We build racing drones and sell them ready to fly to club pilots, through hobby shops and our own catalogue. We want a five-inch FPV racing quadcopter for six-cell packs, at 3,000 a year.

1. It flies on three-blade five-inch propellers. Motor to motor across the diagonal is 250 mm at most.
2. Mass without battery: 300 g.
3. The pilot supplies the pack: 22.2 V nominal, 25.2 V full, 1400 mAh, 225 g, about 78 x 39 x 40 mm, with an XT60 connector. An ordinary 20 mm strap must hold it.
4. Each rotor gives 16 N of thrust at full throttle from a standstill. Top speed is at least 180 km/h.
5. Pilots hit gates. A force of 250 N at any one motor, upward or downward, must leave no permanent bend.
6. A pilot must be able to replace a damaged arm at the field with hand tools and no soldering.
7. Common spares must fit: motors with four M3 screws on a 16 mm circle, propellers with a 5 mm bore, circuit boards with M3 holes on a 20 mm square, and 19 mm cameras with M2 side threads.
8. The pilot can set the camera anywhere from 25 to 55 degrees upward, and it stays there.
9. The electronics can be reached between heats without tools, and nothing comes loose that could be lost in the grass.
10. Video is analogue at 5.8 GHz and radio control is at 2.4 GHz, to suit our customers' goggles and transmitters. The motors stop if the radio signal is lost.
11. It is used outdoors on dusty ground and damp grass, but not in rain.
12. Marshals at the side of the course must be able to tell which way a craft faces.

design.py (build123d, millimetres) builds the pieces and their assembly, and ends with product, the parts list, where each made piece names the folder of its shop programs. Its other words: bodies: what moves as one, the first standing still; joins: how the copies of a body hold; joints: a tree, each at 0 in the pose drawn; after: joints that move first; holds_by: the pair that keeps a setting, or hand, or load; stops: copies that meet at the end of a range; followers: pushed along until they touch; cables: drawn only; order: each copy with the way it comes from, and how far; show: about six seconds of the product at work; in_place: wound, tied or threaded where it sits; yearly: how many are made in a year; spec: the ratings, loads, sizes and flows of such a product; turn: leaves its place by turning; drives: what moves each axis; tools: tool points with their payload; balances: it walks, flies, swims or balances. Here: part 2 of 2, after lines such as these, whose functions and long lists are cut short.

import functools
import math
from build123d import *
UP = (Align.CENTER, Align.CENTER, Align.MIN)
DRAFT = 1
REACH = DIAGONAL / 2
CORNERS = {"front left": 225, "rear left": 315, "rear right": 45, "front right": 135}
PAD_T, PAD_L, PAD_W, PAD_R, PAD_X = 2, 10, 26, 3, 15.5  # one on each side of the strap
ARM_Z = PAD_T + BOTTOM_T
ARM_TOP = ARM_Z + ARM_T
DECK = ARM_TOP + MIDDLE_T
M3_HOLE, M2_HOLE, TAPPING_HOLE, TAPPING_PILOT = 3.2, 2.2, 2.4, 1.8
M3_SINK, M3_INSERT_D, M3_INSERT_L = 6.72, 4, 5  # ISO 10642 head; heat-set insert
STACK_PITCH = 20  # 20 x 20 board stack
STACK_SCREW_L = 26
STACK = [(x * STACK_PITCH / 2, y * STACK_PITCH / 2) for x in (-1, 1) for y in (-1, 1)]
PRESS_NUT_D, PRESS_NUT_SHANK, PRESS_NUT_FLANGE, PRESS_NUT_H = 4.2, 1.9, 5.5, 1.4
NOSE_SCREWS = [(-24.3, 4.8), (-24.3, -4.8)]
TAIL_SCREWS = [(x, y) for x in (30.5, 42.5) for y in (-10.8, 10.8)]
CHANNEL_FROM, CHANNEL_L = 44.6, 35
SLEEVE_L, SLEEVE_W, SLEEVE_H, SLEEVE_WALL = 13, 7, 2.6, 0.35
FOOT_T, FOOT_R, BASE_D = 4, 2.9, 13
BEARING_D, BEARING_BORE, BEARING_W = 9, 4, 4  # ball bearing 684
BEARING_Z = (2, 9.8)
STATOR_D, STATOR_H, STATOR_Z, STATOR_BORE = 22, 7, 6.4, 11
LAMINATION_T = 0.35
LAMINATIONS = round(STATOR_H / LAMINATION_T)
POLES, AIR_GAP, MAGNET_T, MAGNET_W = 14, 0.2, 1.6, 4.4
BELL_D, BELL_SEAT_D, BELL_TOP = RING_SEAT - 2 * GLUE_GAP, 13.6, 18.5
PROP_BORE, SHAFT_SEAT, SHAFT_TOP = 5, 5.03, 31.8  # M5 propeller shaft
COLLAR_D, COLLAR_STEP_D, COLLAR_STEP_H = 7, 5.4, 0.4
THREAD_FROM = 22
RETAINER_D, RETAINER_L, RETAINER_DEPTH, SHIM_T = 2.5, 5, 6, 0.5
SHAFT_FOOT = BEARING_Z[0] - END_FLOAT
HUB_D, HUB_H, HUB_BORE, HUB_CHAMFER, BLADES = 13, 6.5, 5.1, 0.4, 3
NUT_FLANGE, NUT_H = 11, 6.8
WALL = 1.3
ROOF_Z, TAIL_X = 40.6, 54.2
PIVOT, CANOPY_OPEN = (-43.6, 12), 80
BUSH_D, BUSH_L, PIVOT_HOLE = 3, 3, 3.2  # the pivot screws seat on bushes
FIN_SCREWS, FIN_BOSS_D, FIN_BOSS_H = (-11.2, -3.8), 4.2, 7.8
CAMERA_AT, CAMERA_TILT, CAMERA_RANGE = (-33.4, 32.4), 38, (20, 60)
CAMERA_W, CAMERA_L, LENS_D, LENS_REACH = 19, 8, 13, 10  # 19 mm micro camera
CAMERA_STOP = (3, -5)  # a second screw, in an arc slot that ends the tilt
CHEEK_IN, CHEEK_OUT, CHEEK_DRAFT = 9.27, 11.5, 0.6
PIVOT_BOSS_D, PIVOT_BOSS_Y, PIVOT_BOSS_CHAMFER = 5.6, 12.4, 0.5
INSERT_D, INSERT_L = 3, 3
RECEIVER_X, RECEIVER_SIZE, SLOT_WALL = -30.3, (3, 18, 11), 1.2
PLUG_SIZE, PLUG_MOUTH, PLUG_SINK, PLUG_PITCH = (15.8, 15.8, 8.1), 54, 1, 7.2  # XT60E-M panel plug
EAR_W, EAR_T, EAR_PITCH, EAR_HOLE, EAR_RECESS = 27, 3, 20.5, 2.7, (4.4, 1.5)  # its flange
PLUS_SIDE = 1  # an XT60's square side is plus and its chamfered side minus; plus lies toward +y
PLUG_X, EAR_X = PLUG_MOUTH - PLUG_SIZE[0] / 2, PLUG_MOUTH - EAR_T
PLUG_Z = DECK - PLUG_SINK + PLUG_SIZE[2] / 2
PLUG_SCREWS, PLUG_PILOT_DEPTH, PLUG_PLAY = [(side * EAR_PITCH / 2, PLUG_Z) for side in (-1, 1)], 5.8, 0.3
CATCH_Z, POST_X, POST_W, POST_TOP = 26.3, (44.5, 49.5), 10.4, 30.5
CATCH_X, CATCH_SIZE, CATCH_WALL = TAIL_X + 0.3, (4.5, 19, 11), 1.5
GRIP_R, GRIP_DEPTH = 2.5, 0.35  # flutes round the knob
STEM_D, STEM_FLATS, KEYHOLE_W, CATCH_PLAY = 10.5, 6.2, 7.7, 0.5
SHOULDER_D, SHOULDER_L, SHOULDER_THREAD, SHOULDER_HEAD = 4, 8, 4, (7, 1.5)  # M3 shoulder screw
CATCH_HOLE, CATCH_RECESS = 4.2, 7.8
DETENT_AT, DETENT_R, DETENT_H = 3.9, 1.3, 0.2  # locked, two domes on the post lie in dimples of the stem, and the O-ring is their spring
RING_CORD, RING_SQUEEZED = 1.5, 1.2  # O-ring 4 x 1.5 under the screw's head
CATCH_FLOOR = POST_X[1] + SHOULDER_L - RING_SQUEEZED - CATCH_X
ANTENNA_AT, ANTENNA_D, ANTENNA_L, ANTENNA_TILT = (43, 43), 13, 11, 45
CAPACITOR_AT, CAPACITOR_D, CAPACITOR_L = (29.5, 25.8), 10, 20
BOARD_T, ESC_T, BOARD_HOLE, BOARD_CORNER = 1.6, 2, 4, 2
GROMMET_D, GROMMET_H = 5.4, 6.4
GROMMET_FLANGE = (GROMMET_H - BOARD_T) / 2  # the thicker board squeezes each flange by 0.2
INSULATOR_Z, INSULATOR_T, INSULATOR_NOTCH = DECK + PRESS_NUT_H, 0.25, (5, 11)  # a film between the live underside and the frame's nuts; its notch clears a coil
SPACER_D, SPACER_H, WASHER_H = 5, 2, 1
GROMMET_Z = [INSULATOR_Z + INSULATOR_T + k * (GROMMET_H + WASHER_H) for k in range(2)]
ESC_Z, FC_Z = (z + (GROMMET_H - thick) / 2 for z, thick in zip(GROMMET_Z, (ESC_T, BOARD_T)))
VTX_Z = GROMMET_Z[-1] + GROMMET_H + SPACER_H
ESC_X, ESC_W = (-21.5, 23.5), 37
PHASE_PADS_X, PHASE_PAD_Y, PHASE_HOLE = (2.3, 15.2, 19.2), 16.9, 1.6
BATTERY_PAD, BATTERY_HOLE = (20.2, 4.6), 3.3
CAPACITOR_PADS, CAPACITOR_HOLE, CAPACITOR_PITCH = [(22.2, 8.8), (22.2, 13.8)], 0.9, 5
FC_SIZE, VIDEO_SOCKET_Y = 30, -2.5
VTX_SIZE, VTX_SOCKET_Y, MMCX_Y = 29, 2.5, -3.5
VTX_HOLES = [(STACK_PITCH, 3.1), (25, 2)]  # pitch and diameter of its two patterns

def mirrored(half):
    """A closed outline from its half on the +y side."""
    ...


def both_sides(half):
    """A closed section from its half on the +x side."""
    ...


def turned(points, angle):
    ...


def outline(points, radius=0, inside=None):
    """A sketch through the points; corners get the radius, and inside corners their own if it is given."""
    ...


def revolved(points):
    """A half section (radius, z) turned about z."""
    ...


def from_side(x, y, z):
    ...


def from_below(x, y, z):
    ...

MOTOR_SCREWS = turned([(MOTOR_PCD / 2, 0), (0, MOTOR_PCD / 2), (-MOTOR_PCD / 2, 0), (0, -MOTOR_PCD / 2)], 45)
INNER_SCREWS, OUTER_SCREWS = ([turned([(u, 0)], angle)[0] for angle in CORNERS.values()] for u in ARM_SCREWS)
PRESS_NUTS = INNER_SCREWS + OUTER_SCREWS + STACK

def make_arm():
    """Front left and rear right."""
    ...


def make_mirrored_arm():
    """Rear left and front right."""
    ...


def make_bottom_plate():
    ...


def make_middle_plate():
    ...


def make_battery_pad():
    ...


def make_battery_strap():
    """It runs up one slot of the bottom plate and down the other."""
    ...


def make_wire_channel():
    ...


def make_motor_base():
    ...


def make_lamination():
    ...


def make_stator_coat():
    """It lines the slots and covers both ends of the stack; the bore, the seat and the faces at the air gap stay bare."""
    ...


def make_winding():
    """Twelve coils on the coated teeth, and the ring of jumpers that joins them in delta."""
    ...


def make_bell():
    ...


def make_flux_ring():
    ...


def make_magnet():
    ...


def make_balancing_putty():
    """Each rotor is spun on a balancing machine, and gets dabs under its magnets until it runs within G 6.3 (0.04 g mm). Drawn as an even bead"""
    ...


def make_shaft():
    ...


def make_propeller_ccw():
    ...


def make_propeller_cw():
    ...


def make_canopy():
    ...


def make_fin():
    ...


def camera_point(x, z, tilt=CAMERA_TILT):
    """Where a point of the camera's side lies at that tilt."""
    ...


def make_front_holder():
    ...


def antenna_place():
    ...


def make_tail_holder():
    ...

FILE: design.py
def make_catch():
    """The knob at the tail, along z. Crosswise, its flat stem locks the canopy's keyhole; a quarter turn frees it."""
    thick, wide, high = CATCH_SIZE
    with BuildPart() as catch:
        with BuildSketch():
            Rectangle(high, wide)
            chamfer(vertices(), 1.2)
            with GridLocations(high + 2 * (GRIP_R - GRIP_DEPTH), wide / 4, 2, 2):
                Circle(GRIP_R, mode=Mode.SUBTRACT)
            with GridLocations(0, wide + 2 * (GRIP_R - GRIP_DEPTH), 1, 2):
                Circle(GRIP_R, mode=Mode.SUBTRACT)
        extrude(amount=thick, taper=DRAFT)
        with BuildSketch(Plane.XY.offset(thick)):
            with Locations((1.5 - high / 2, wide / 2 - 2.2), (high / 2 - 1.5, 2.2 - wide / 2)):
                RectangleRounded(2, 2.4, 0.5)
        extrude(amount=0.8)
        with BuildSketch():
            with GridLocations(0, (wide + STEM_D) / 2 - 1, 1, 2):
                RectangleRounded(high - 2 * CATCH_WALL, (wide - STEM_D) / 2 - CATCH_WALL - 0.5, 0.8)
        extrude(amount=thick - CATCH_WALL, taper=DRAFT, mode=Mode.SUBTRACT)
        with BuildSketch():
            Circle(STEM_D / 2)
            Rectangle(STEM_FLATS, STEM_D + 1, mode=Mode.INTERSECT)
        extrude(amount=CATCH_X - POST_X[1], dir=(0, 0, -1), taper=0.5)
        with Locations(*[(0, side * DETENT_AT, POST_X[1] + DETENT_H - DETENT_R - CATCH_X) for side in (1, -1)]):
            Sphere(DETENT_R + 0.03, arc_size1=40, align=None, mode=Mode.SUBTRACT)
        with Locations((0, 0, thick)):
            CounterBoreHole(CATCH_HOLE / 2, CATCH_RECESS / 2, thick - CATCH_FLOOR)
    return catch.part


# ================================================================ boards
def bare_board(x0, x1, width, thick=BOARD_T, holes=((STACK_PITCH, BOARD_HOLE),)):
    with BuildPart() as board:
        with BuildSketch():
            with Locations(((x0 + x1) / 2, 0)):
                RectangleRounded(x1 - x0, width, BOARD_CORNER)
        extrude(amount=thick)
        for pitch, d in holes:
            with GridLocations(pitch, pitch, 2, 2):
                Hole(d / 2)
    return board.part


INSULATOR = [(ESC_X[0] + INSULATOR_NOTCH[0], INSULATOR_NOTCH[1] / 2), (ESC_X[0], INSULATOR_NOTCH[1] / 2), (ESC_X[0], ESC_W / 2 + 0.3), (ESC_X[1], ESC_W / 2 + 0.3)]


def make_insulator():
    with BuildPart() as sheet:
        extrude(outline(mirrored(INSULATOR), BOARD_CORNER), INSULATOR_T)
        with Locations(*STACK):
            Hole(M3_HOLE / 2)
    return sheet.part


def make_speed_controller():
    with BuildPart() as board:
        add(bare_board(*ESC_X, ESC_W, ESC_T))
        with Locations(*mirrored([BATTERY_PAD])):
            Hole(BATTERY_HOLE / 2)
        with Locations(*mirrored(both_sides([(x, PHASE_PAD_Y) for x in PHASE_PADS_X]))):
            Hole(PHASE_HOLE / 2)
        with Locations(*CAPACITOR_PADS):
            Hole(CAPACITOR_HOLE / 2)
    return board.part


def make_flight_controller():
    return bare_board(-FC_SIZE / 2, FC_SIZE / 2, FC_SIZE)


# ================================================================ bought parts
def make_video_transmitter():
    board = bare_board(-VTX_SIZE / 2, VTX_SIZE / 2, VTX_SIZE, holes=VTX_HOLES)
    with BuildPart() as unit:
        add(board)
        with Locations((0, 0, BOARD_T)):
            Box(11, 20, 1.8, align=UP)  # screening can
            with Locations((VTX_SIZE / 2 - 2, MMCX_Y)):
                Box(4, 3.6, 3.6, align=UP)  # MMCX socket
            with Locations((VTX_SIZE / 2 - 2.5, VTX_SOCKET_Y)):
                Box(4.2, 6, 2.9, align=UP)  # four-way socket
    return unit.part


def make_camera():
    """Looks along -x; the origin lies on its tilt axis."""
    with BuildPart() as camera:
        with BuildSketch(Plane.YZ):
            Rectangle(CAMERA_W - 0.6, CAMERA_W - 0.6)
            chamfer(vertices(), 3)
        extrude(amount=CAMERA_L)
        with Locations(*[(x, 0, z) for x, z in ((0, 0), CAMERA_STOP)]):
            Cylinder(1.8, CAMERA_W, rotation=(90, 0, 0))
        with Locations(Rot(Y=-90)):
            add(revolved([(0, 0), (6.4, 0), (6.4, 3.5), (6, 3.5), (6, 6.5), (LENS_D / 2, 6.5), (LENS_D / 2, LENS_REACH - 0.4), (LENS_D / 2 - 0.4, LENS_REACH), (4.6, LENS_REACH), (4.2, LENS_REACH - 0.6), (2.5, LENS_REACH - 0.1), (0, LENS_REACH + 0.1)]))
        with Locations((CAMERA_L, 0, 0)):
            Box(3, 6, 3)  # three-way socket
        for side in (1, -1):
            with Locations(*[Location((x, side * CAMERA_W / 2, z), (side * 90, 0, 0)) for x, z in ((0, 0), CAMERA_STOP)]):
                Cylinder(1, 4, align=UP, mode=Mode.SUBTRACT)
    return camera.part


def make_receiver():
    with BuildPart() as receiver:
        Box(*RECEIVER_SIZE, align=UP)
        with Locations((-RECEIVER_SIZE[0] / 2, 4, RECEIVER_SIZE[2] - 2)):
            Box(3, 3.5, 3.5, align=(Align.MAX, Align.CENTER, Align.CENTER))  # ceramic antenna
    return receiver.part


def make_antenna():
    r = ANTENNA_D / 2
    return revolved([(0, 0), (r - 1, 0), (r, -1), (r, -ANTENNA_L), (1.5, -ANTENNA_L), (1.5, -ANTENNA_L - 1.5), (0, -ANTENNA_L - 1.5)])


def make_battery_plug():
    """XT60E-M, male, with its flange at the mouth, which faces +x."""
    long, wide, high = PLUG_SIZE
    with BuildPart() as plug:
        with BuildSketch(Plane.YZ.offset(-long / 2)) as face:
            Rectangle(wide, high)
            chamfer([v for v in vertices() if v.X * PLUS_SIDE < 0], 2.4)
        extrude(amount=long)
        with BuildSketch(Plane.YZ.offset(long / 2)):
            SlotOverall(EAR_W, high)
        extrude(amount=-EAR_T)
        with Locations(*[Location((long / 2, y, 0), (0, 90, 0)) for y, _ in PLUG_SCREWS]):
            CounterBoreHole(EAR_HOLE / 2, EAR_RECESS[0] / 2, EAR_RECESS[1], EAR_T)
        with BuildSketch(Plane.YZ.offset(long / 2)):
            add(face.sketch_local)
            offset(amount=-0.8, kind=Kind.INTERSECTION)
        extrude(amount=-8, mode=Mode.SUBTRACT)
        with Locations(*[(-2.5, side * PLUG_PITCH / 2) for side in (1, -1)]):
            Cylinder(1.75, long + 3, rotation=(0, 90, 0))
    return plug.part


def make_capacitor():
    with BuildPart() as capacitor:
        Cylinder(CAPACITOR_D / 2, CAPACITOR_L)
        fillet(capacitor.edges().filter_by(GeomType.CIRCLE), 0.4)
    return capacitor.part


def make_lead_sleeve():
    with BuildPart() as sleeve:
        with BuildSketch(Plane.YZ):
            with Locations((0, SLEEVE_H / 2)):
                RectangleRounded(SLEEVE_W, SLEEVE_H, 1)
                RectangleRounded(SLEEVE_W - 2 * SLEEVE_WALL, SLEEVE_H - 2 * SLEEVE_WALL, 0.7, mode=Mode.SUBTRACT)
        extrude(amount=SLEEVE_L)
    return sleeve.part


def make_grommet():
    flange, waist, top = GROMMET_D / 2, BOARD_HOLE / 2, GROMMET_H - GROMMET_FLANGE
    return revolved([(1.5, 0), (flange - 0.4, 0), (flange, 0.8), (flange, GROMMET_FLANGE), (waist, GROMMET_FLANGE), (waist, top), (flange, top), (flange, GROMMET_H - 0.8), (flange - 0.4, GROMMET_H), (1.5, GROMMET_H)])


def make_tube(bore, d, z0, z1):
    return revolved([(bore / 2, z0), (d / 2, z0), (d / 2, z1), (bore / 2, z1)])


def make_screw(d, length, head_d, head_h, key, point=0.12):
    """A round-headed screw; key is the hexagon socket's width, or 0 for a cross recess."""
    with BuildPart() as screw:
        with BuildSketch(Plane.XZ):
            with BuildLine():
                Polyline((0.22 * head_d, head_h), (0, head_h), (0, -length), (0.38 * d if point < 0.5 else 0.1 * d, -length), (d / 2, point * d - length), (d / 2, 0), (head_d / 2, 0), (head_d / 2, 0.2 * head_h))
                RadiusArc((head_d / 2, 0.2 * head_h), (0.22 * head_d, head_h), -0.45 * head_d)
            make_face()
        revolve(axis=Axis.Z)
        with BuildSketch(Plane.XY.offset(head_h)):
            if key:
                RegularPolygon(key / 2, 6, major_radius=False)
            else:
                Rectangle(d, 0.5)
                Rectangle(0.5, d)
        extrude(amount=-0.65 * head_h, mode=Mode.SUBTRACT)
    return screw.part


def make_flat_headed_screw(section, key):
    """A screw from its half section (radius, z), which ends at the rim of the head's top."""
    top = section[-1][1]
    with BuildPart() as screw:
        add(revolved([(0, section[0][1]), *section, (0, top)]))
        with BuildSketch(Plane.XY.offset(top)):
            RegularPolygon(key / 2, 6, major_radius=False)
        extrude(amount=-0.8 * key, mode=Mode.SUBTRACT)
    return screw.part


def make_cap_screw(d, length, head_d, head_h, key):
    return make_flat_headed_screw([(0.38 * d, -length), (d / 2, 0.12 * d - length), (d / 2, 0), (head_d / 2, 0), (head_d / 2, 0.9 * head_h), (head_d / 2 - 0.1 * head_h, head_h)], key)


def make_sunk_screw(length):
    """M3, countersunk; the origin lies on the head's top."""
    return make_flat_headed_screw([(1.2, -length), (1.5, 0.3 - length), (1.5, 1.5 - M3_SINK / 2), (M3_SINK / 2, 0)], 2)


def make_shoulder_screw():
    """The origin lies on the shoulder's face."""
    head_d, head_h = SHOULDER_HEAD
    return make_flat_headed_screw([(1.2, -SHOULDER_THREAD), (1.5, 0.3 - SHOULDER_THREAD), (1.5, 0), (SHOULDER_D / 2, 0), (SHOULDER_D / 2, SHOULDER_L), (head_d / 2, SHOULDER_L), (head_d / 2, SHOULDER_L + head_h)], 2)


def make_nut(d, flats, high):
    with BuildPart() as nut:
        with BuildSketch():
            RegularPolygon(flats / 2, 6, major_radius=False)
            Circle(d / 2, mode=Mode.SUBTRACT)
        extrude(amount=high)
    return nut.part


def make_propeller_nut():
    hexagon = make_nut(PROP_BORE, 8, 4.8)
    with BuildPart() as nut:
        add(hexagon)
        add(revolved([(2.5, 0), (NUT_FLANGE / 2, 0), (NUT_FLANGE / 2, 0.6), (3.9, 1.4), (3.9, NUT_H - 0.7), (3.3, NUT_H), (2.5, NUT_H)]))
    return nut.part


def make_stack_nut():
    hexagon = make_nut(3, 5.5, 2.4)
    with BuildPart() as nut:
        add(hexagon)
        add(revolved([(1.5, 0), (2.6, 0), (2.6, 3.4), (2.2, 4), (1.5, 4)]))
    return nut.part


def make_press_nut():
    return revolved([(1.5, -PRESS_NUT_SHANK), (PRESS_NUT_D / 2, -PRESS_NUT_SHANK), (PRESS_NUT_D / 2, 0), (PRESS_NUT_FLANGE / 2, 0), (PRESS_NUT_FLANGE / 2, PRESS_NUT_H), (1.5, PRESS_NUT_H)])


def make_friction_ring():
    with BuildPart() as ring:
        Torus((SHOULDER_D + RING_CORD) / 2, RING_CORD / 2)
    return ring.part


# ================================================================ assembly
def on_arm(angle, along=0, z=ARM_TOP, across=0):
    return Rot(Z=angle) * Pos(along, across, z)


def on_motor(angle, z=0):
    return Pos(on_arm(angle, REACH, ARM_TOP + z).position)


ANGLES = list(CORNERS.values())

CATCH_PLACE = Location((CATCH_X, 0, CATCH_Z), (0, 90, 0))

if __name__ == "__main__":
    arm, mirrored_arm = make_arm(), make_mirrored_arm()
    channel, sleeve, base, lamination, winding = make_wire_channel(), make_lead_sleeve(), make_motor_base(), make_lamination(), make_winding()
    bell, flux_ring, magnet, shaft, ccw, cw, propeller_nut = make_bell(), make_flux_ring(), make_magnet(), make_shaft(), make_propeller_ccw(), make_propeller_cw(), make_propeller_nut()
    outer_ring, inner_ring, shim = make_tube(6, BEARING_D, 0, BEARING_W), make_tube(BEARING_BORE, 5.6, 0, BEARING_W), make_tube(2.6, COLLAR_STEP_D, -SHIM_T, 0)
    motor_screw, frame_screw = (make_screw(3, length, 5.7, 1.65, 2) for length in (10, 12))
    root_screw, nose_screw, stack_screw = make_sunk_screw(12), make_sunk_screw(8), make_cap_screw(3, STACK_SCREW_L, 5.5, 3, 2.5)
    pad, coat, putty, washer, m3_insert = make_battery_pad(), make_stator_coat(), make_balancing_putty(), make_tube(M3_HOLE, SPACER_D, -WASHER_H, 0), make_tube(3, M3_INSERT_D, -M3_INSERT_L, 0)
    retainer, camera_screw, pivot_screw = make_screw(RETAINER_D, RETAINER_L, 4.7, 1.4, 1.5), make_cap_screw(2, 5, 4, 0.8, 1.3), make_cap_screw(2, 6, 3.8, 2, 1.5)
    short_tapping_screw, tail_screw = (make_screw(2.2, length, 4.2, 1.8, 0, 0.8) for length in (6.5, 8))
    press_nut, stack_nut, grommet, spacer = make_press_nut(), make_stack_nut(), make_grommet(), make_tube(M3_HOLE, SPACER_D, 0, SPACER_H)
    insert, bush = make_tube(2, INSERT_D, -INSERT_L, 0), make_tube(2.1, BUSH_D, 0, BUSH_L)
    assembly = Compound(children=[
        Pos(Z=PAD_T) * make_bottom_plate(),  # Bottom plate-1
        Pos(Z=ARM_TOP) * make_middle_plate(),  # Middle plate-1
        *[Pos(X=side * PAD_X) * pad for side in (-1, 1)],  # Battery pad
        Pos() * make_battery_strap(),  # Battery strap-1
        *[on_arm(a, z=ARM_Z) * arm for a in ANGLES[0::2]],  # Arm
        *[on_arm(a, z=ARM_Z) * mirrored_arm for a in ANGLES[1::2]],  # Mirrored arm
        *[from_below(x, y, PAD_T) * frame_screw for x, y in OUTER_SCREWS],  # Frame screw
        *[from_below(x, y, PAD_T) * root_screw for x, y in INNER_SCREWS],  # Root screw
        *[Pos(x, y, DECK) * press_nut for x, y in PRESS_NUTS],  # Press nut
        *[on_arm(a, CHANNEL_FROM) * channel for a in ANGLES],  # Wire channel
        *[on_arm(a, CHANNEL_FROM + CHANNEL_L + 0.2) * sleeve for a in ANGLES],  # Lead sleeve
        *[on_motor(a) * base for a in ANGLES],  # Motor base
        *[on_arm(a, REACH + u, ARM_Z, v) * Rot(X=180) * motor_screw for a in ANGLES for u, v in MOTOR_SCREWS],  # Motor screw
        *[on_motor(a, STATOR_Z + k * LAMINATION_T) * lamination for a in ANGLES for k in range(LAMINATIONS)],  # Lamination
        *[on_motor(a, STATOR_Z) * coat for a in ANGLES],  # Stator coat
        *[on_motor(a, STATOR_Z) * winding for a in ANGLES],  # Winding
        *[on_motor(a, z) * outer_ring for a in ANGLES for z in BEARING_Z],  # Bearing outer ring
        *[on_motor(a, z) * inner_ring for a in ANGLES for z in BEARING_Z],  # Bearing inner ring
        *[on_motor(a) * bell for a in ANGLES],  # Bell
        *[on_motor(a) * flux_ring for a in ANGLES],  # Flux ring
        *[on_motor(a, STATOR_Z) * Rot(Z=k * 360 / POLES) * magnet for a in ANGLES for k in range(POLES)],  # Magnet
        *[on_motor(a) * putty for a in ANGLES],  # Balancing putty
        *[on_motor(a) * shaft for a in ANGLES],  # Shaft
        *[on_motor(a, SHAFT_FOOT) * shim for a in ANGLES],  # Shim
        *[on_motor(a, SHAFT_FOOT - SHIM_T) * Rot(X=180) * retainer for a in ANGLES],  # Retaining screw
        *[on_motor(a, BELL_TOP) * ccw for a in ANGLES[0::2]],  # Propeller CCW
        *[on_motor(a, BELL_TOP) * cw for a in ANGLES[1::2]],  # Propeller CW
        *[on_motor(a, BELL_TOP + HUB_H) * propeller_nut for a in ANGLES],  # Propeller nut
        *[from_below(x, y, ARM_TOP) * stack_screw for x, y in STACK],  # Stack screw
        Pos(Z=INSULATOR_Z) * make_insulator(),  # Insulator-1
        *[Pos(x, y, z) * grommet for z in GROMMET_Z for x, y in STACK],  # Grommet
        *[Pos(x, y, GROMMET_Z[-1]) * washer for x, y in STACK],  # Stack washer
        *[Pos(x, y, VTX_Z - SPACER_H) * spacer for x, y in STACK],  # Spacer
        *[Pos(x, y, VTX_Z + BOARD_T) * stack_nut for x, y in STACK],  # Stack nut
        Pos(Z=ESC_Z) * make_speed_controller(),  # Speed controller-1
        Pos(Z=FC_Z) * make_flight_controller(),  # Flight controller-1
        Pos(Z=VTX_Z) * make_video_transmitter(),  # Video transmitter-1
        Pos() * make_front_holder(),  # Front holder-1
        *[from_below(x, y, ARM_Z) * m3_insert for x, y in NOSE_SCREWS],  # Nose insert
        *[from_below(x, y, PAD_T) * nose_screw for x, y in NOSE_SCREWS],  # Nose screw
        Pos(RECEIVER_X, 0, ARM_Z + SLOT_WALL) * make_receiver(),  # Receiver-1
        Location((CAMERA_AT[0], 0, CAMERA_AT[1]), (0, CAMERA_TILT, 0)) * make_camera(),  # Camera-1
        *[from_side(x, side * CHEEK_OUT, z) * camera_screw for side in (-1, 1) for x, z in (CAMERA_AT, camera_point(*CAMERA_STOP))],  # Camera screw
        *[from_side(PIVOT[0], side * PIVOT_BOSS_Y, PIVOT[1]) * insert for side in (-1, 1)],  # Pivot insert
        *[from_side(PIVOT[0], side * PIVOT_BOSS_Y, PIVOT[1]) * bush for side in (-1, 1)],  # Pivot bush
        *[from_side(PIVOT[0], side * (PIVOT_BOSS_Y + BUSH_L), PIVOT[1]) * pivot_screw for side in (-1, 1)],  # Pivot screw
        Pos() * make_tail_holder(),  # Tail holder-1
        *[from_below(x, y, ARM_TOP) * tail_screw for x, y in TAIL_SCREWS],  # Tail screw
        Pos(PLUG_X, 0, PLUG_Z) * make_battery_plug(),  # Battery plug-1
        *[Location((PLUG_MOUTH - EAR_RECESS[1], y, z), (0, 90, 0)) * short_tapping_screw for y, z in PLUG_SCREWS],  # Plug screw
        Location((CAPACITOR_AT[0], 0, CAPACITOR_AT[1]), (90, 0, 0)) * make_capacitor(),  # Capacitor-1
        antenna_place() * make_antenna(),  # Video antenna-1
        Pos() * make_canopy(),  # Canopy-1
        Pos() * make_fin(),  # Fin-1
        *[from_below(x, 0, ROOF_Z - WALL) * short_tapping_screw for x in FIN_SCREWS],  # Fin screw
        CATCH_PLACE * make_catch(),  # Catch-1
        CATCH_PLACE * Pos(Z=CATCH_FLOOR + RING_SQUEEZED / 2) * make_friction_ring(),  # Friction ring-1
        CATCH_PLACE * Pos(Z=POST_X[1] - CATCH_X) * m3_insert,  # Catch insert-1
        CATCH_PLACE * Pos(Z=POST_X[1] - CATCH_X) * make_shoulder_screw(),  # Catch screw-1
    ])


def copies(name, count, motor=None):
    """All copies of a piece, or those in one motor that has so many."""
    first = 0 if motor is None else motor * count
    return [f"{name}-{first + k + 1}" for k in range(count)]


def arm_of(motor):
    return f"{('Arm', 'Mirrored arm')[motor % 2]}-{motor // 2 + 1}"


def propeller_of(motor):
    return f"Propeller {('CCW', 'CW')[motor % 2]}-{motor // 2 + 1}"


def rotor_copies(motor):
    single = [f"{name}-{motor + 1}" for name in ("Bell", "Flux ring", "Balancing putty", "Shaft", "Shim", "Retaining screw", "Propeller nut")]
    return single + copies("Magnet", POLES, motor) + copies("Bearing inner ring", 2, motor) + [propeller_of(motor)]


THREAD_LOCK = "glue"  # medium-strength thread lock, which a key undoes
TAPE = "glue"  # double-sided tape, which peels off


def motor_joins(motor):
    base, bell, ring, shaft, coat = (f"{name}-{motor + 1}" for name in ("Motor base", "Bell", "Flux ring", "Shaft", "Stator coat"))
    sheets = copies("Lamination", LAMINATIONS, motor)
    return [[shaft, bell, "press"], [ring, bell, "glue"], [f"Balancing putty-{motor + 1}", ring, "glue"],
            *[[magnet, ring, "glue"] for magnet in copies("Magnet", POLES, motor)],
            *[[lower, upper, "glue"] for lower, upper in zip(sheets, sheets[1:])],  # the strip's bonding varnish, baked
            [coat, sheets[-1], "glue"], [f"Winding-{motor + 1}", coat, "glue"],  # wound on the teeth and varnished
            *[[sheet, base, "glue"] for sheet in sheets],
            *[[race, base, "press"] for race in copies("Bearing outer ring", 2, motor)],
            *[[race, shaft, "press"] for race in copies("Bearing inner ring", 2, motor)],  # h6 in the bearing's bore: from a push fit to a light press
            [f"Retaining screw-{motor + 1}", shaft, THREAD_LOCK], *[[screw, base, THREAD_LOCK] for screw in copies("Motor screw", len(MOTOR_SCREWS), motor)]]


def put(names, way=None, travel=20):
    return {"put": [names] if isinstance(names, str) else names, **({"from": way, "travel": travel} if way else {})}


ABOVE, BELOW, AHEAD, ASTERN, LEFT, RIGHT = [0, 0, 1], [0, 0, -1], [-1, 0, 0], [1, 0, 0], [0, -1, 0], [0, 1, 0]


def motor_steps(motor):
    n = motor + 1
    lower, upper = zip(copies("Bearing outer ring", 2, motor), copies("Bearing inner ring", 2, motor))
    first, *others = copies("Lamination", LAMINATIONS, motor)
    return [
        {"group": f"rotor {n}", "steps": [
            put(f"Bell-{n}"), put(f"Shaft-{n}", BELOW, 30), put(f"Flux ring-{n}", BELOW), put(copies("Magnet", POLES, motor), BELOW),
            {"put": [f"Balancing putty-{n}"], "in_place": "poured"}]},  # on the balancing machine
        {"group": f"stack {n}", "steps": [  # the sheets drop from the die on to a keyed arbor, where they are baked into one block
            put(first), *[put(sheet, ABOVE) for sheet in others], {"put": [f"Stator coat-{n}"], "in_place": "poured"}, {"put": [f"Winding-{n}"], "in_place": "wound"}]},
        {"group": f"stator {n}", "steps": [put(f"Motor base-{n}"), put(list(upper), ABOVE), put(f"@stack {n}", ABOVE)]},
        {"group": f"motor {n}", "steps": [
            put(f"@stator {n}"), put(f"@rotor {n}", ABOVE),  # a tube anvil comes up through the empty lower seat, and backs the upper bearing's inner ring
            put(list(lower), BELOW),  # a flat punch drives both rings, with the base held by its tapped feet and the shaft's nose backed
            put(f"Shim-{n}", BELOW), put(f"Retaining screw-{n}", BELOW)]}]


def cable(d, finish, *points):
    """Points are (place, direction) on the frame, or (body, place, direction)."""
    return {"d": d, "finish": finish, "through": [[p[0] if len(p) == 3 else "frame", list(p[-2]), list(p[-1])] for p in points]}


LEAD_D, POWER_D, SIGNAL_D = 1.7, 3.2, 1.2  # 20 and 14 AWG silicone wire; a twisted lead or the coaxial one
CAMERA_SOCKET = camera_point(CAMERA_L + 1.5, 0)
ESC_TOP, FC_TOP, VTX_TOP = ESC_Z + ESC_T, FC_Z + BOARD_T, VTX_Z + BOARD_T


def motor_lead(sx, sy, phase):
    """From a pad of the speed controller through the pod, the channel and the sleeve to the winding."""
    lane, pad_z = (1 - phase) * (LEAD_D + 0.05), ESC_TOP + LEAD_D / 2
    along = lambda u, z, slope: ((*turned([(u, lane)], 45)[0], z), (1, 1, slope * math.sqrt(2)))
    pad = (PHASE_PADS_X[phase], PHASE_PAD_Y, pad_z)
    start = [[(pad, (1, 0.9, 0)), ((10, 20.4, pad_z), (1, 0.1, 0))], [(pad, (1, 0.6, 0))], [(pad, (1, 1, 0))]][phase]
    way = start + [along(31, pad_z - 0.6, -0.35), along(37.5, 15.3, -0.55), along(43, 12.6, -0.28), along(49, 11.9, 0), along(76, 11.9, 0), along(81, 12.3, 0), along(91.7, 12.3, 0), along(97.4, 15.8, 1.9)]
    return cable(LEAD_D, "black rubber", *[((sx * p[0], sy * p[1], p[2]), (sx * d[0], sy * d[1], d[2])) for p, d in way])


def power_lead(side, finish):
    """From a cup of the plug in a loose S up on to its pad, on top of the speed controller."""
    cup, pad = Vector(PLUG_X - 11.5, side * PLUG_PITCH / 2, PLUG_Z), Vector(BATTERY_PAD[0], side * BATTERY_PAD[1], ESC_TOP + POWER_D / 2 + 0.6)
    return cable(POWER_D, finish, (cup, AHEAD), ((cup + pad) / 2, (-1, side * 0.15, 0.8)), (pad, AHEAD), (pad - Vector(2.7, 0, 0.35), (-1, 0, -0.26)))


def capacitor_lead(side, pad, finish):
    x, y, z = CAPACITOR_AT[0], CAPACITOR_L / 2, CAPACITOR_AT[1] + side * CAPACITOR_PITCH / 2
    return cable(0.6, finish, ((x, y, z), RIGHT), ((x - 2.8, y + 2.4, z), AHEAD), ((*pad, ESC_TOP), BELOW))


def made(folder, material, finish, **more):
    return {"folder": folder, "material": material, "finish": finish, **more}


def bought(name, material, finish, grams, **more):
    return {"bought": name, "material": material, "finish": finish, "grams": grams, **more}


def thread(male, d, pitch, start, end):
    return {"male": male, "d": d, "pitch": pitch, "from": list(start), "to": list(end)}


FRAME_ALLOY = "aluminium 7075-T6"
BLUE, SMOKE, BLACK_STEEL = "#2b3f9e plastic", "#4a4b4d plastic", "blackened steel"
BLACK_ANODISED, BLUE_ANODISED, GREY_ANODISED = "#202022 paint", "#1c2a8f paint", "#4a4b4d paint"  # dyed anodising, not paint
ROTORS = [f"{corner} rotor" for corner in CORNERS]
SPIN = dict(zip(ROTORS, (1, -1, 1, -1)))

product = {
    "name": "Five-inch FPV racing quadcopter",
    "yearly": 3000,
    "pieces": {
        "Bottom plate": made("bottom_plate", FRAME_ALLOY, BLACK_ANODISED),
        "Middle plate": made("middle_plate", FRAME_ALLOY, BLACK_ANODISED),
        "Arm": made("arm", FRAME_ALLOY, BLACK_ANODISED),
        "Mirrored arm": made("mirrored_arm", FRAME_ALLOY, BLACK_ANODISED),
        "Wire channel": made("wire_channel", "PC", "#2c2c2e plastic"),
        "Motor base": made("motor_base", "aluminium 7075-T6", BLACK_ANODISED, threads=[thread(False, 3, 0.5, (x, y, 0), (x, y, FOOT_T)) for x, y in turned(MOTOR_SCREWS, 45)]),
        "Lamination": made("lamination", "electrical steel M270-35A", "steel"),
        "Bell": made("bell", "aluminium 7075-T6", BLUE_ANODISED),
        "Flux ring": made("flux_ring", "mild steel S235", "#262425 paint"),
        "Shaft": made("shaft", "stainless steel 420", "stainless steel", threads=[
            thread(True, 5, 0.8, (0, 0, SHAFT_TOP), (0, 0, THREAD_FROM)), thread(False, RETAINER_D, 0.45, (0, 0, SHAFT_FOOT), (0, 0, SHAFT_FOOT + RETAINER_DEPTH))]),
        "Propeller CCW": made("propeller_ccw", "PC", SMOKE),
        "Propeller CW": made("propeller_cw", "PC", SMOKE),
        "Canopy": made("canopy", "PC", "#e6e6e8 plastic"),
        "Fin": made("fin", "TPU", BLUE),
        "Front holder": made("front_holder", "PA6-GF30", BLUE),
        "Tail holder": made("tail_holder", "PA6-GF30", BLUE),
        "Catch": made("catch", "PA6-GF30", BLUE),
        "Insulator": made("insulator", "PC", "black plastic"),
        "Speed controller": made("speed_controller", "FR4", "black plastic"),
        "Flight controller": made("flight_controller", "FR4", "black plastic"),
        "Battery pad": bought("self-adhesive silicone battery pad 26 x 10 x 2", "silicone", "black rubber", 0.6),
        "Battery strap": bought("hook-and-loop battery strap 20 x 250", "fabric", "black rubber", 3),
        "Stator coat": bought("insulating epoxy resin, fused on 0.15 thick", "epoxy resin", "#2f6b4a paint", 0.25),
        "Balancing putty": bought("balancing putty of filled epoxy resin", "epoxy resin", "#3050b0 paint", 0.03),
        "Winding": bought("enamelled copper wire 0.55 mm, 12 coils of 8 turns in delta for 2050 rpm/V", "copper", "copper", 5),
        "Magnet": bought("arc magnet N52H 4.4 x 7 x 1.6", "neodymium", "chrome", 0.37),
        "Bearing outer ring": {"bought": "BEARING 684"},  # shielded; its balls are not drawn
        "Bearing inner ring": {"bought": "BEARING 684"},
        "Shim": bought("shim washer 2.6 x 5.4 x 0.5", "brass", "brass", 0.07),
        "Retaining screw": {"bought": "ISO7380 M2.5x5"},
        "Propeller nut": bought("flanged nylon-insert nut M5, aluminium", "aluminium", GREY_ANODISED, 0.7, threads=[thread(False, 5, 0.8, (0, 0, 0), (0, 0, NUT_H))]),
        "Motor screw": {"bought": "ISO7380 M3x10", "finish": BLACK_STEEL},
        "Frame screw": {"bought": "ISO7380 M3x12", "finish": BLACK_STEEL},
        "Root screw": {"bought": "ISO10642 M3x12", "finish": BLACK_STEEL},
        "Nose screw": {"bought": "ISO10642 M3x8", "finish": BLACK_STEEL},
        "Nose insert": {"bought": "INSERT M3x5"},
        "Press nut": bought("hardened knurled press nut M3 for 2 mm plate", "steel", "zinc steel", 0.2, threads=[thread(False, 3, 0.5, (0, 0, -PRESS_NUT_SHANK), (0, 0, PRESS_NUT_H))]),
        "Stack screw": bought("socket-head stack screw M3x26, threaded to the head", "steel", BLACK_STEEL, 1.6, threads=[thread(True, 3, 0.5, (0, 0, 0), (0, 0, -STACK_SCREW_L))]),
        "Stack nut": {"bought": "ISO10511 M3"},
        "Spacer": bought("nylon spacer 3.2 x 5 x 2", "PA6", "black plastic", 0.03),
        "Stack washer": bought("nylon washer 3.2 x 5 x 1", "PA6", "black plastic", 0.015),
        "Grommet": bought("silicone grommet M3 for a 4 mm hole", "silicone", "#2b3f9e rubber", 0.09),
        "Lead sleeve": bought("heat-shrink sleeve 6 mm", "rubber", "black rubber", 0.08),
        "Video transmitter": bought("video transmitter 5.8 GHz 600 mW, 5 V 0.6 A, 29 x 29", "FR4", "black plastic", 4),
        "Video antenna": bought("video antenna 5.8 GHz RHCP, MMCX lead", "ABS", "#c9c9cc plastic", 2),
        "Receiver": bought("radio receiver 2.4 GHz with ceramic antenna, 5 V 0.1 A", "FR4", "black plastic", 0.8),
        "Camera": bought("analogue FPV camera 19 mm, 5 V 0.12 A", "ABS", "black plastic", 6, threads=[thread(False, 2, 0.4, (x, side * CAMERA_W / 2, z), (x, side * (CAMERA_W / 2 - 4), z)) for side in (1, -1) for x, z in ((0, 0), CAMERA_STOP)]),
        "Battery plug": bought("XT60E-M panel plug, male, 60 A", "PA6", "black plastic", 4),
        "Capacitor": bought("electrolytic capacitor 470 uF 35 V, low ESR, 10 x 20", "aluminium", "black plastic", 2.2),
        "Camera screw": bought("wafer-head screw M2x5, head 4 x 0.8, with a locking patch", "steel", BLACK_STEEL, 0.15, threads=[thread(True, 2, 0.4, (0, 0, 0), (0, 0, -5))]),
        "Pivot screw": {"bought": "ISO4762 M2x6", "finish": BLACK_STEEL},
        "Pivot bush": bought("spacer sleeve 2.1 x 3 x 3", "brass", "brass", 0.09),
        "Pivot insert": {"bought": "INSERT M2x3"},
        "Catch screw": bought("low-head shoulder screw M3, shoulder 4 x 8", "steel", BLACK_STEEL, 1.4, threads=[thread(True, 3, 0.5, (0, 0, 0), (0, 0, -SHOULDER_THREAD))]),
        "Catch insert": {"bought": "INSERT M3x5"},
        "Friction ring": {"bought": "ORING 4x1.5"},
        "Tail screw": {"bought": "TAPPING 2.2x8", "finish": BLACK_STEEL},
        "Plug screw": {"bought": "TAPPING 2.2x6.5", "finish": BLACK_STEEL},
        "Fin screw": {"bought": "TAPPING 2.2x6.5", "finish": BLACK_STEEL},
    },
    "bodies": {
        "frame": ["Bottom plate-1"],
        **{name: rotor_copies(k) for k, name in enumerate(ROTORS)},
        "camera": ["Camera-1", *copies("Camera screw", 4)],
        "canopy": ["Canopy-1", "Fin-1", *copies("Fin screw", 2)],
        "catch": ["Catch-1"],
    },
    "joins": [
        *[join for k in range(4) for join in motor_joins(k)],
        *[[nut, "Middle plate-1", "press"] for nut in copies("Press nut", len(PRESS_NUTS))],  # its knurl bites into the hole, and is drawn plain
        *[[screw, nut, THREAD_LOCK] for screw, nut in zip(copies("Root screw", 4) + copies("Frame screw", 4) + copies("Stack screw", 4), copies("Press nut", len(PRESS_NUTS)))],
        ["Catch screw-1", "Catch insert-1", THREAD_LOCK], *[[f"{name} screw-{n}", f"{name} insert-{n}", THREAD_LOCK] for name in ("Pivot", "Nose") for n in (1, 2)],
        ["Catch insert-1", "Tail holder-1", "press"], *[[f"{name} insert-{n}", "Front holder-1", "press"] for name in ("Pivot", "Nose") for n in (1, 2)],  # knurled, and set hot
        *[[f"Wire channel-{k + 1}", arm_of(k), TAPE] for k in range(4)], *[[pad, "Bottom plate-1", TAPE] for pad in copies("Battery pad", 2)],
        *[[f"Lead sleeve-{k + 1}", arm_of(k), "glue"] for k in range(4)],  # it is shrunk on the motor's leads, and only lies on the arm
        ["Receiver-1", "Front holder-1", "glue"], ["Capacitor-1", "Tail holder-1", "glue"], ["Video antenna-1", "Tail holder-1", "glue"],  # silicone adhesive
    ],
    "joints": [
        *[{"name": name, "type": "hinge", "on": "frame", "moves": name, "at": list(on_motor(a, STATOR_Z).position), "axis": ABOVE} for name, a in zip(ROTORS, ANGLES)],
        {"name": "camera tilt", "type": "hinge", "on": "frame", "moves": "camera", "at": [CAMERA_AT[0], 0, CAMERA_AT[1]], "axis": RIGHT,
         "range": [limit - CAMERA_TILT for limit in CAMERA_RANGE], "holds_by": ["Camera screw-1", "Front holder-1"]},
        {"name": "catch", "type": "turn-slide", "on": "frame", "moves": "catch", "at": [CATCH_X, 0, CATCH_Z], "axis": ASTERN,
         "range": {"turn": [0, 90], "slide": [0, DETENT_H]}, "holds_by": ["Friction ring-1", "Catch-1"]},
        {"name": "canopy", "type": "hinge", "on": "frame", "moves": "canopy", "at": [PIVOT[0], 0, PIVOT[1]], "axis": LEFT, "range": [0, CANOPY_OPEN], "holds_by": "hand",
         "after": {"catch.turn": 90, ROTORS[0]: 45, ROTORS[3]: -45}},
    ],
    "stops": [
        *[{"joint": "camera tilt", "at": limit - CAMERA_TILT, "between": ["Camera screw-2", "Front holder-1"]} for limit in CAMERA_RANGE],
        *[{"joint": "catch.turn", "at": limit, "between": ["Catch-1", "Tail holder-1"]} for limit in (0, 90)],
        {"joint": "canopy", "at": 0, "between": ["Canopy-1", "Middle plate-1"]},
        {"joint": "canopy", "at": CANOPY_OPEN, "between": ["Canopy-1", "Front holder-1"]},
    ],
    "followers": [{"joint": "catch.slide", "between": ["Catch-1", "Tail holder-1"], "toward": -1}],  # the knob rides up over the detent's domes
    # 4.7 mN m/A: 20 A rated, 43 A peak. At full throttle a propeller pulls 16 N at 27,000 rpm from a standstill, and turns 32,000 rpm at 200 km/h.
    "drives": [{"joint": name, "by": [f"Winding-{k + 1}", f"Magnet-{k * POLES + 1}"], "rated": 0.09, "peak": 0.2, "speed": 192000} for k, name in enumerate(ROTORS)],
    "tools": [{"on": "Battery strap-1", "at": [0, 0, 0], "payload_kg": 0.225}],  # the pilot's pack, which the strap draws against the pads
    "balances": True,
    # Pack rail: the pilot's 6S pack, 22.2 V (25.2 V full), through the XT60 and two 14 AWG leads to the speed controller, with the capacitor across them.
    #   Each motor: one channel of the speed controller, three 20 AWG leads; it brakes and senses speed through the same leads.
    #   A channel's 40 V transistors bear 20 A throughout and 55 A for seconds; four diodes clamp the rail when the motors brake.
    #   The 1400 mAh pack lasts a minute at 80 A, and a race takes 30 to 40 A on average, within the plug's 60 A.
    #   The eight-way link takes the pack rail (0.3 A), four throttle signals and the current signal to the flight controller.
    # 10 V, 0.3 A and 3.3 V, 0.1 A: converter and regulator on the speed controller, for its gate drivers and processors.
    # 5 V, 1.5 A: converter on the flight controller; video transmitter (0.6 A, four-way lead), camera (0.12 A, three-way).
    # 4.5 V, 0.4 A: through a diode from the 5 V rail, or through another from USB; receiver (0.1 A, four-way lead) and the regulator.
    # 3.3 V, 0.3 A: regulator on the flight controller, for processor, gyro and log memory.
    # Stopping: the radio's arming switch or loss of signal cuts all four drives; pulling the XT60 isolates the craft. As in all such racers, there is no fuse.
    # The leads of camera, receiver and video transmitter have three or four wires each, and are drawn as one without their plugs
    "cables": [
        *[motor_lead(sx, sy, phase) for sx in (-1, 1) for sy in (-1, 1) for phase in range(3)],
        power_lead(PLUS_SIDE, "red rubber"), power_lead(-PLUS_SIDE, "black rubber"), capacitor_lead(-1, CAPACITOR_PADS[0], "red rubber"), capacitor_lead(1, CAPACITOR_PADS[1], "black rubber"),
        *[cable(0.8, finish, ((ESC_X[0] + 0.5, way - 3.5, ESC_TOP + 1.5), AHEAD), ((ESC_X[0] - 3.1, way - 3.5, (ESC_TOP + FC_TOP) / 2 + 1.5), ABOVE), ((ESC_X[0] + 0.5, way - 3.5, FC_TOP + 1.5), ASTERN), ((0.5 - FC_SIZE / 2, way - 3.5, FC_TOP + 1.5), ASTERN))
          for way, finish in enumerate([*["white rubber"] * 6, "black rubber", "red rubber"])],  # pin 1 of both sockets, the pack's plus, lies toward +y
        cable(SIGNAL_D, "yellow rubber", ((FC_SIZE / 2, VIDEO_SOCKET_Y, FC_TOP + 1.5), ASTERN), ((FC_SIZE / 2 + 3.9, 0, (FC_TOP + VTX_TOP) / 2 + 1.5), (0, 5, 6)), ((VTX_SIZE / 2, VTX_SOCKET_Y, VTX_TOP + 1.5), AHEAD)),
        cable(SIGNAL_D, "black rubber", ((VTX_SIZE / 2, MMCX_Y, VTX_TOP + 1.8), ASTERN), ((30, -0.4, 32), (1, 0.15, 0)), ((*(antenna_place() * Pos(Z=-ANTENNA_L - 1.5)).position,), (1, 0, 1))),
        cable(SIGNAL_D, "white rubber", ((0, FC_SIZE / 2, FC_Z - 1.5), RIGHT), ((-4.5, 19.5, FC_Z - 1.3), AHEAD), ((-16, 15, 22.2), (-1, -0.8, 0)), ((-24, 7.6, 22.1), (-1, -0.5, -0.1)),
              ((RECEIVER_X + 0.5, 6, ARM_Z + SLOT_WALL + RECEIVER_SIZE[2]), (-0.4, 0, -1))),
        cable(SIGNAL_D, "yellow rubber", ((0, FC_SIZE / 2, FC_TOP + 1.5), RIGHT), ((-4.5, 19.5, FC_TOP + 1.2), AHEAD), ((-15.5, 12.5, FC_TOP + 2.5), (-0.4, -1, 0.2)), ((-18.5, 4.5, FC_TOP + 3.6), (-0.6, -1, 0)),
              ("camera", (CAMERA_SOCKET[0], 0, CAMERA_SOCKET[1]), (-1, -0.1, -0.1))),
    ],
    "order": [
        *[step for k in range(4) for step in motor_steps(k)],
        {"group": "deck", "steps": [
            put("Middle plate-1"), put(copies("Press nut", len(PRESS_NUTS)), ABOVE), put(copies("Stack screw", 4), BELOW, 30)]},
        {"group": "nose", "steps": [
            put("Front holder-1"), put("Pivot insert-1", LEFT), put("Pivot insert-2", RIGHT), put(copies("Nose insert", 2), BELOW), put("Receiver-1", ABOVE, 35),
            put("Camera-1", ABOVE, 30), put(copies("Camera screw", 2, 0), LEFT), put(copies("Camera screw", 2, 1), RIGHT)]},
        {"group": "tail", "steps": [
            put("Tail holder-1"), put("Catch insert-1", ASTERN), put("Battery plug-1", BELOW), put(copies("Plug screw", 2), ASTERN), put("Capacitor-1", ABOVE), put("Video antenna-1", [1, 0, 1])]},
        {"group": "hood", "steps": [put("Canopy-1"), put("Fin-1", ABOVE), put(copies("Fin screw", 2), BELOW, 40)]},
        *[{"group": name, "steps": [put(f"{name}-1"), {"put": copies("Grommet", 4, k), "in_place": "threaded"}]} for k, name in enumerate(("Speed controller", "Flight controller"))],  # grommets are squeezed into their holes
        {"group": "keel", "steps": [put("Bottom plate-1"), {"put": ["Battery strap-1"], "in_place": "threaded"}]},
        # The frame is built upside down on its deck: each arm's fork locates on a stack screw's head, and the sunk screws centre the keel.
        put("@deck"), *[put(arm_of(k), BELOW) for k in range(4)], put("@keel", BELOW), put(copies("Root screw", 4), BELOW), put(copies("Frame screw", 4), BELOW),
        put([f"@motor {n}" for n in range(1, 5)], ABOVE), put(copies("Motor screw", 16), BELOW),
        put("Insulator-1", ABOVE, 30), put("@Speed controller", ABOVE, 30), put(copies("Lead sleeve", 4), ABOVE),  # the sleeves come with the motors' leads
        put("@tail", ABOVE, 30), put(copies("Tail screw", 4), BELOW),  # the plug comes with its leads, which land on their pads and are soldered from above
        put(copies("Stack washer", 4), ABOVE), put("@Flight controller", ABOVE), put(copies("Spacer", 4), ABOVE), put("Video transmitter-1", ABOVE), put(copies("Stack nut", 4), ABOVE),
        put("@nose", AHEAD, 30), put(copies("Nose screw", 2), BELOW),
        put("@hood", ABOVE, 50), *[put(f"{name}-{n}", way, 8) for name in ("Pivot bush", "Pivot screw") for n, way in ((1, LEFT), (2, RIGHT))], put(copies("Wire channel", 4), ABOVE, 8),
        put("Catch-1", ASTERN), put("Friction ring-1", ASTERN), put("Catch screw-1", ASTERN),
        put(copies("Battery pad", 2), BELOW), put([propeller_of(k) for k in range(4)], ABOVE), put(copies("Propeller nut", 4), ABOVE),
    ],
    "show": [
        {"move": {"catch.turn": 90, ROTORS[0]: 45, ROTORS[3]: -45}, "seconds": 0.6},
        {"move": {"canopy": 55}, "seconds": 0.9},
        {"move": {"camera tilt": 20}, "seconds": 0.5},
        {"move": {"canopy": 0}, "seconds": 0.8},
        {"move": {"catch.turn": 0}, "seconds": 0.5},
        {"move": {name: way * 2160 for name, way in SPIN.items()}, "seconds": 3, "steady": True},
    ],
    "spec": {
        "grams": 300, "volts": 22.2,
        "mates": [["Middle plate-1", "holes 20"]],
        "loads": [{"on": "Motor base-1", "newtons": 16, "way": ABOVE}],  # full thrust, the same on each of the four arms
    },
}
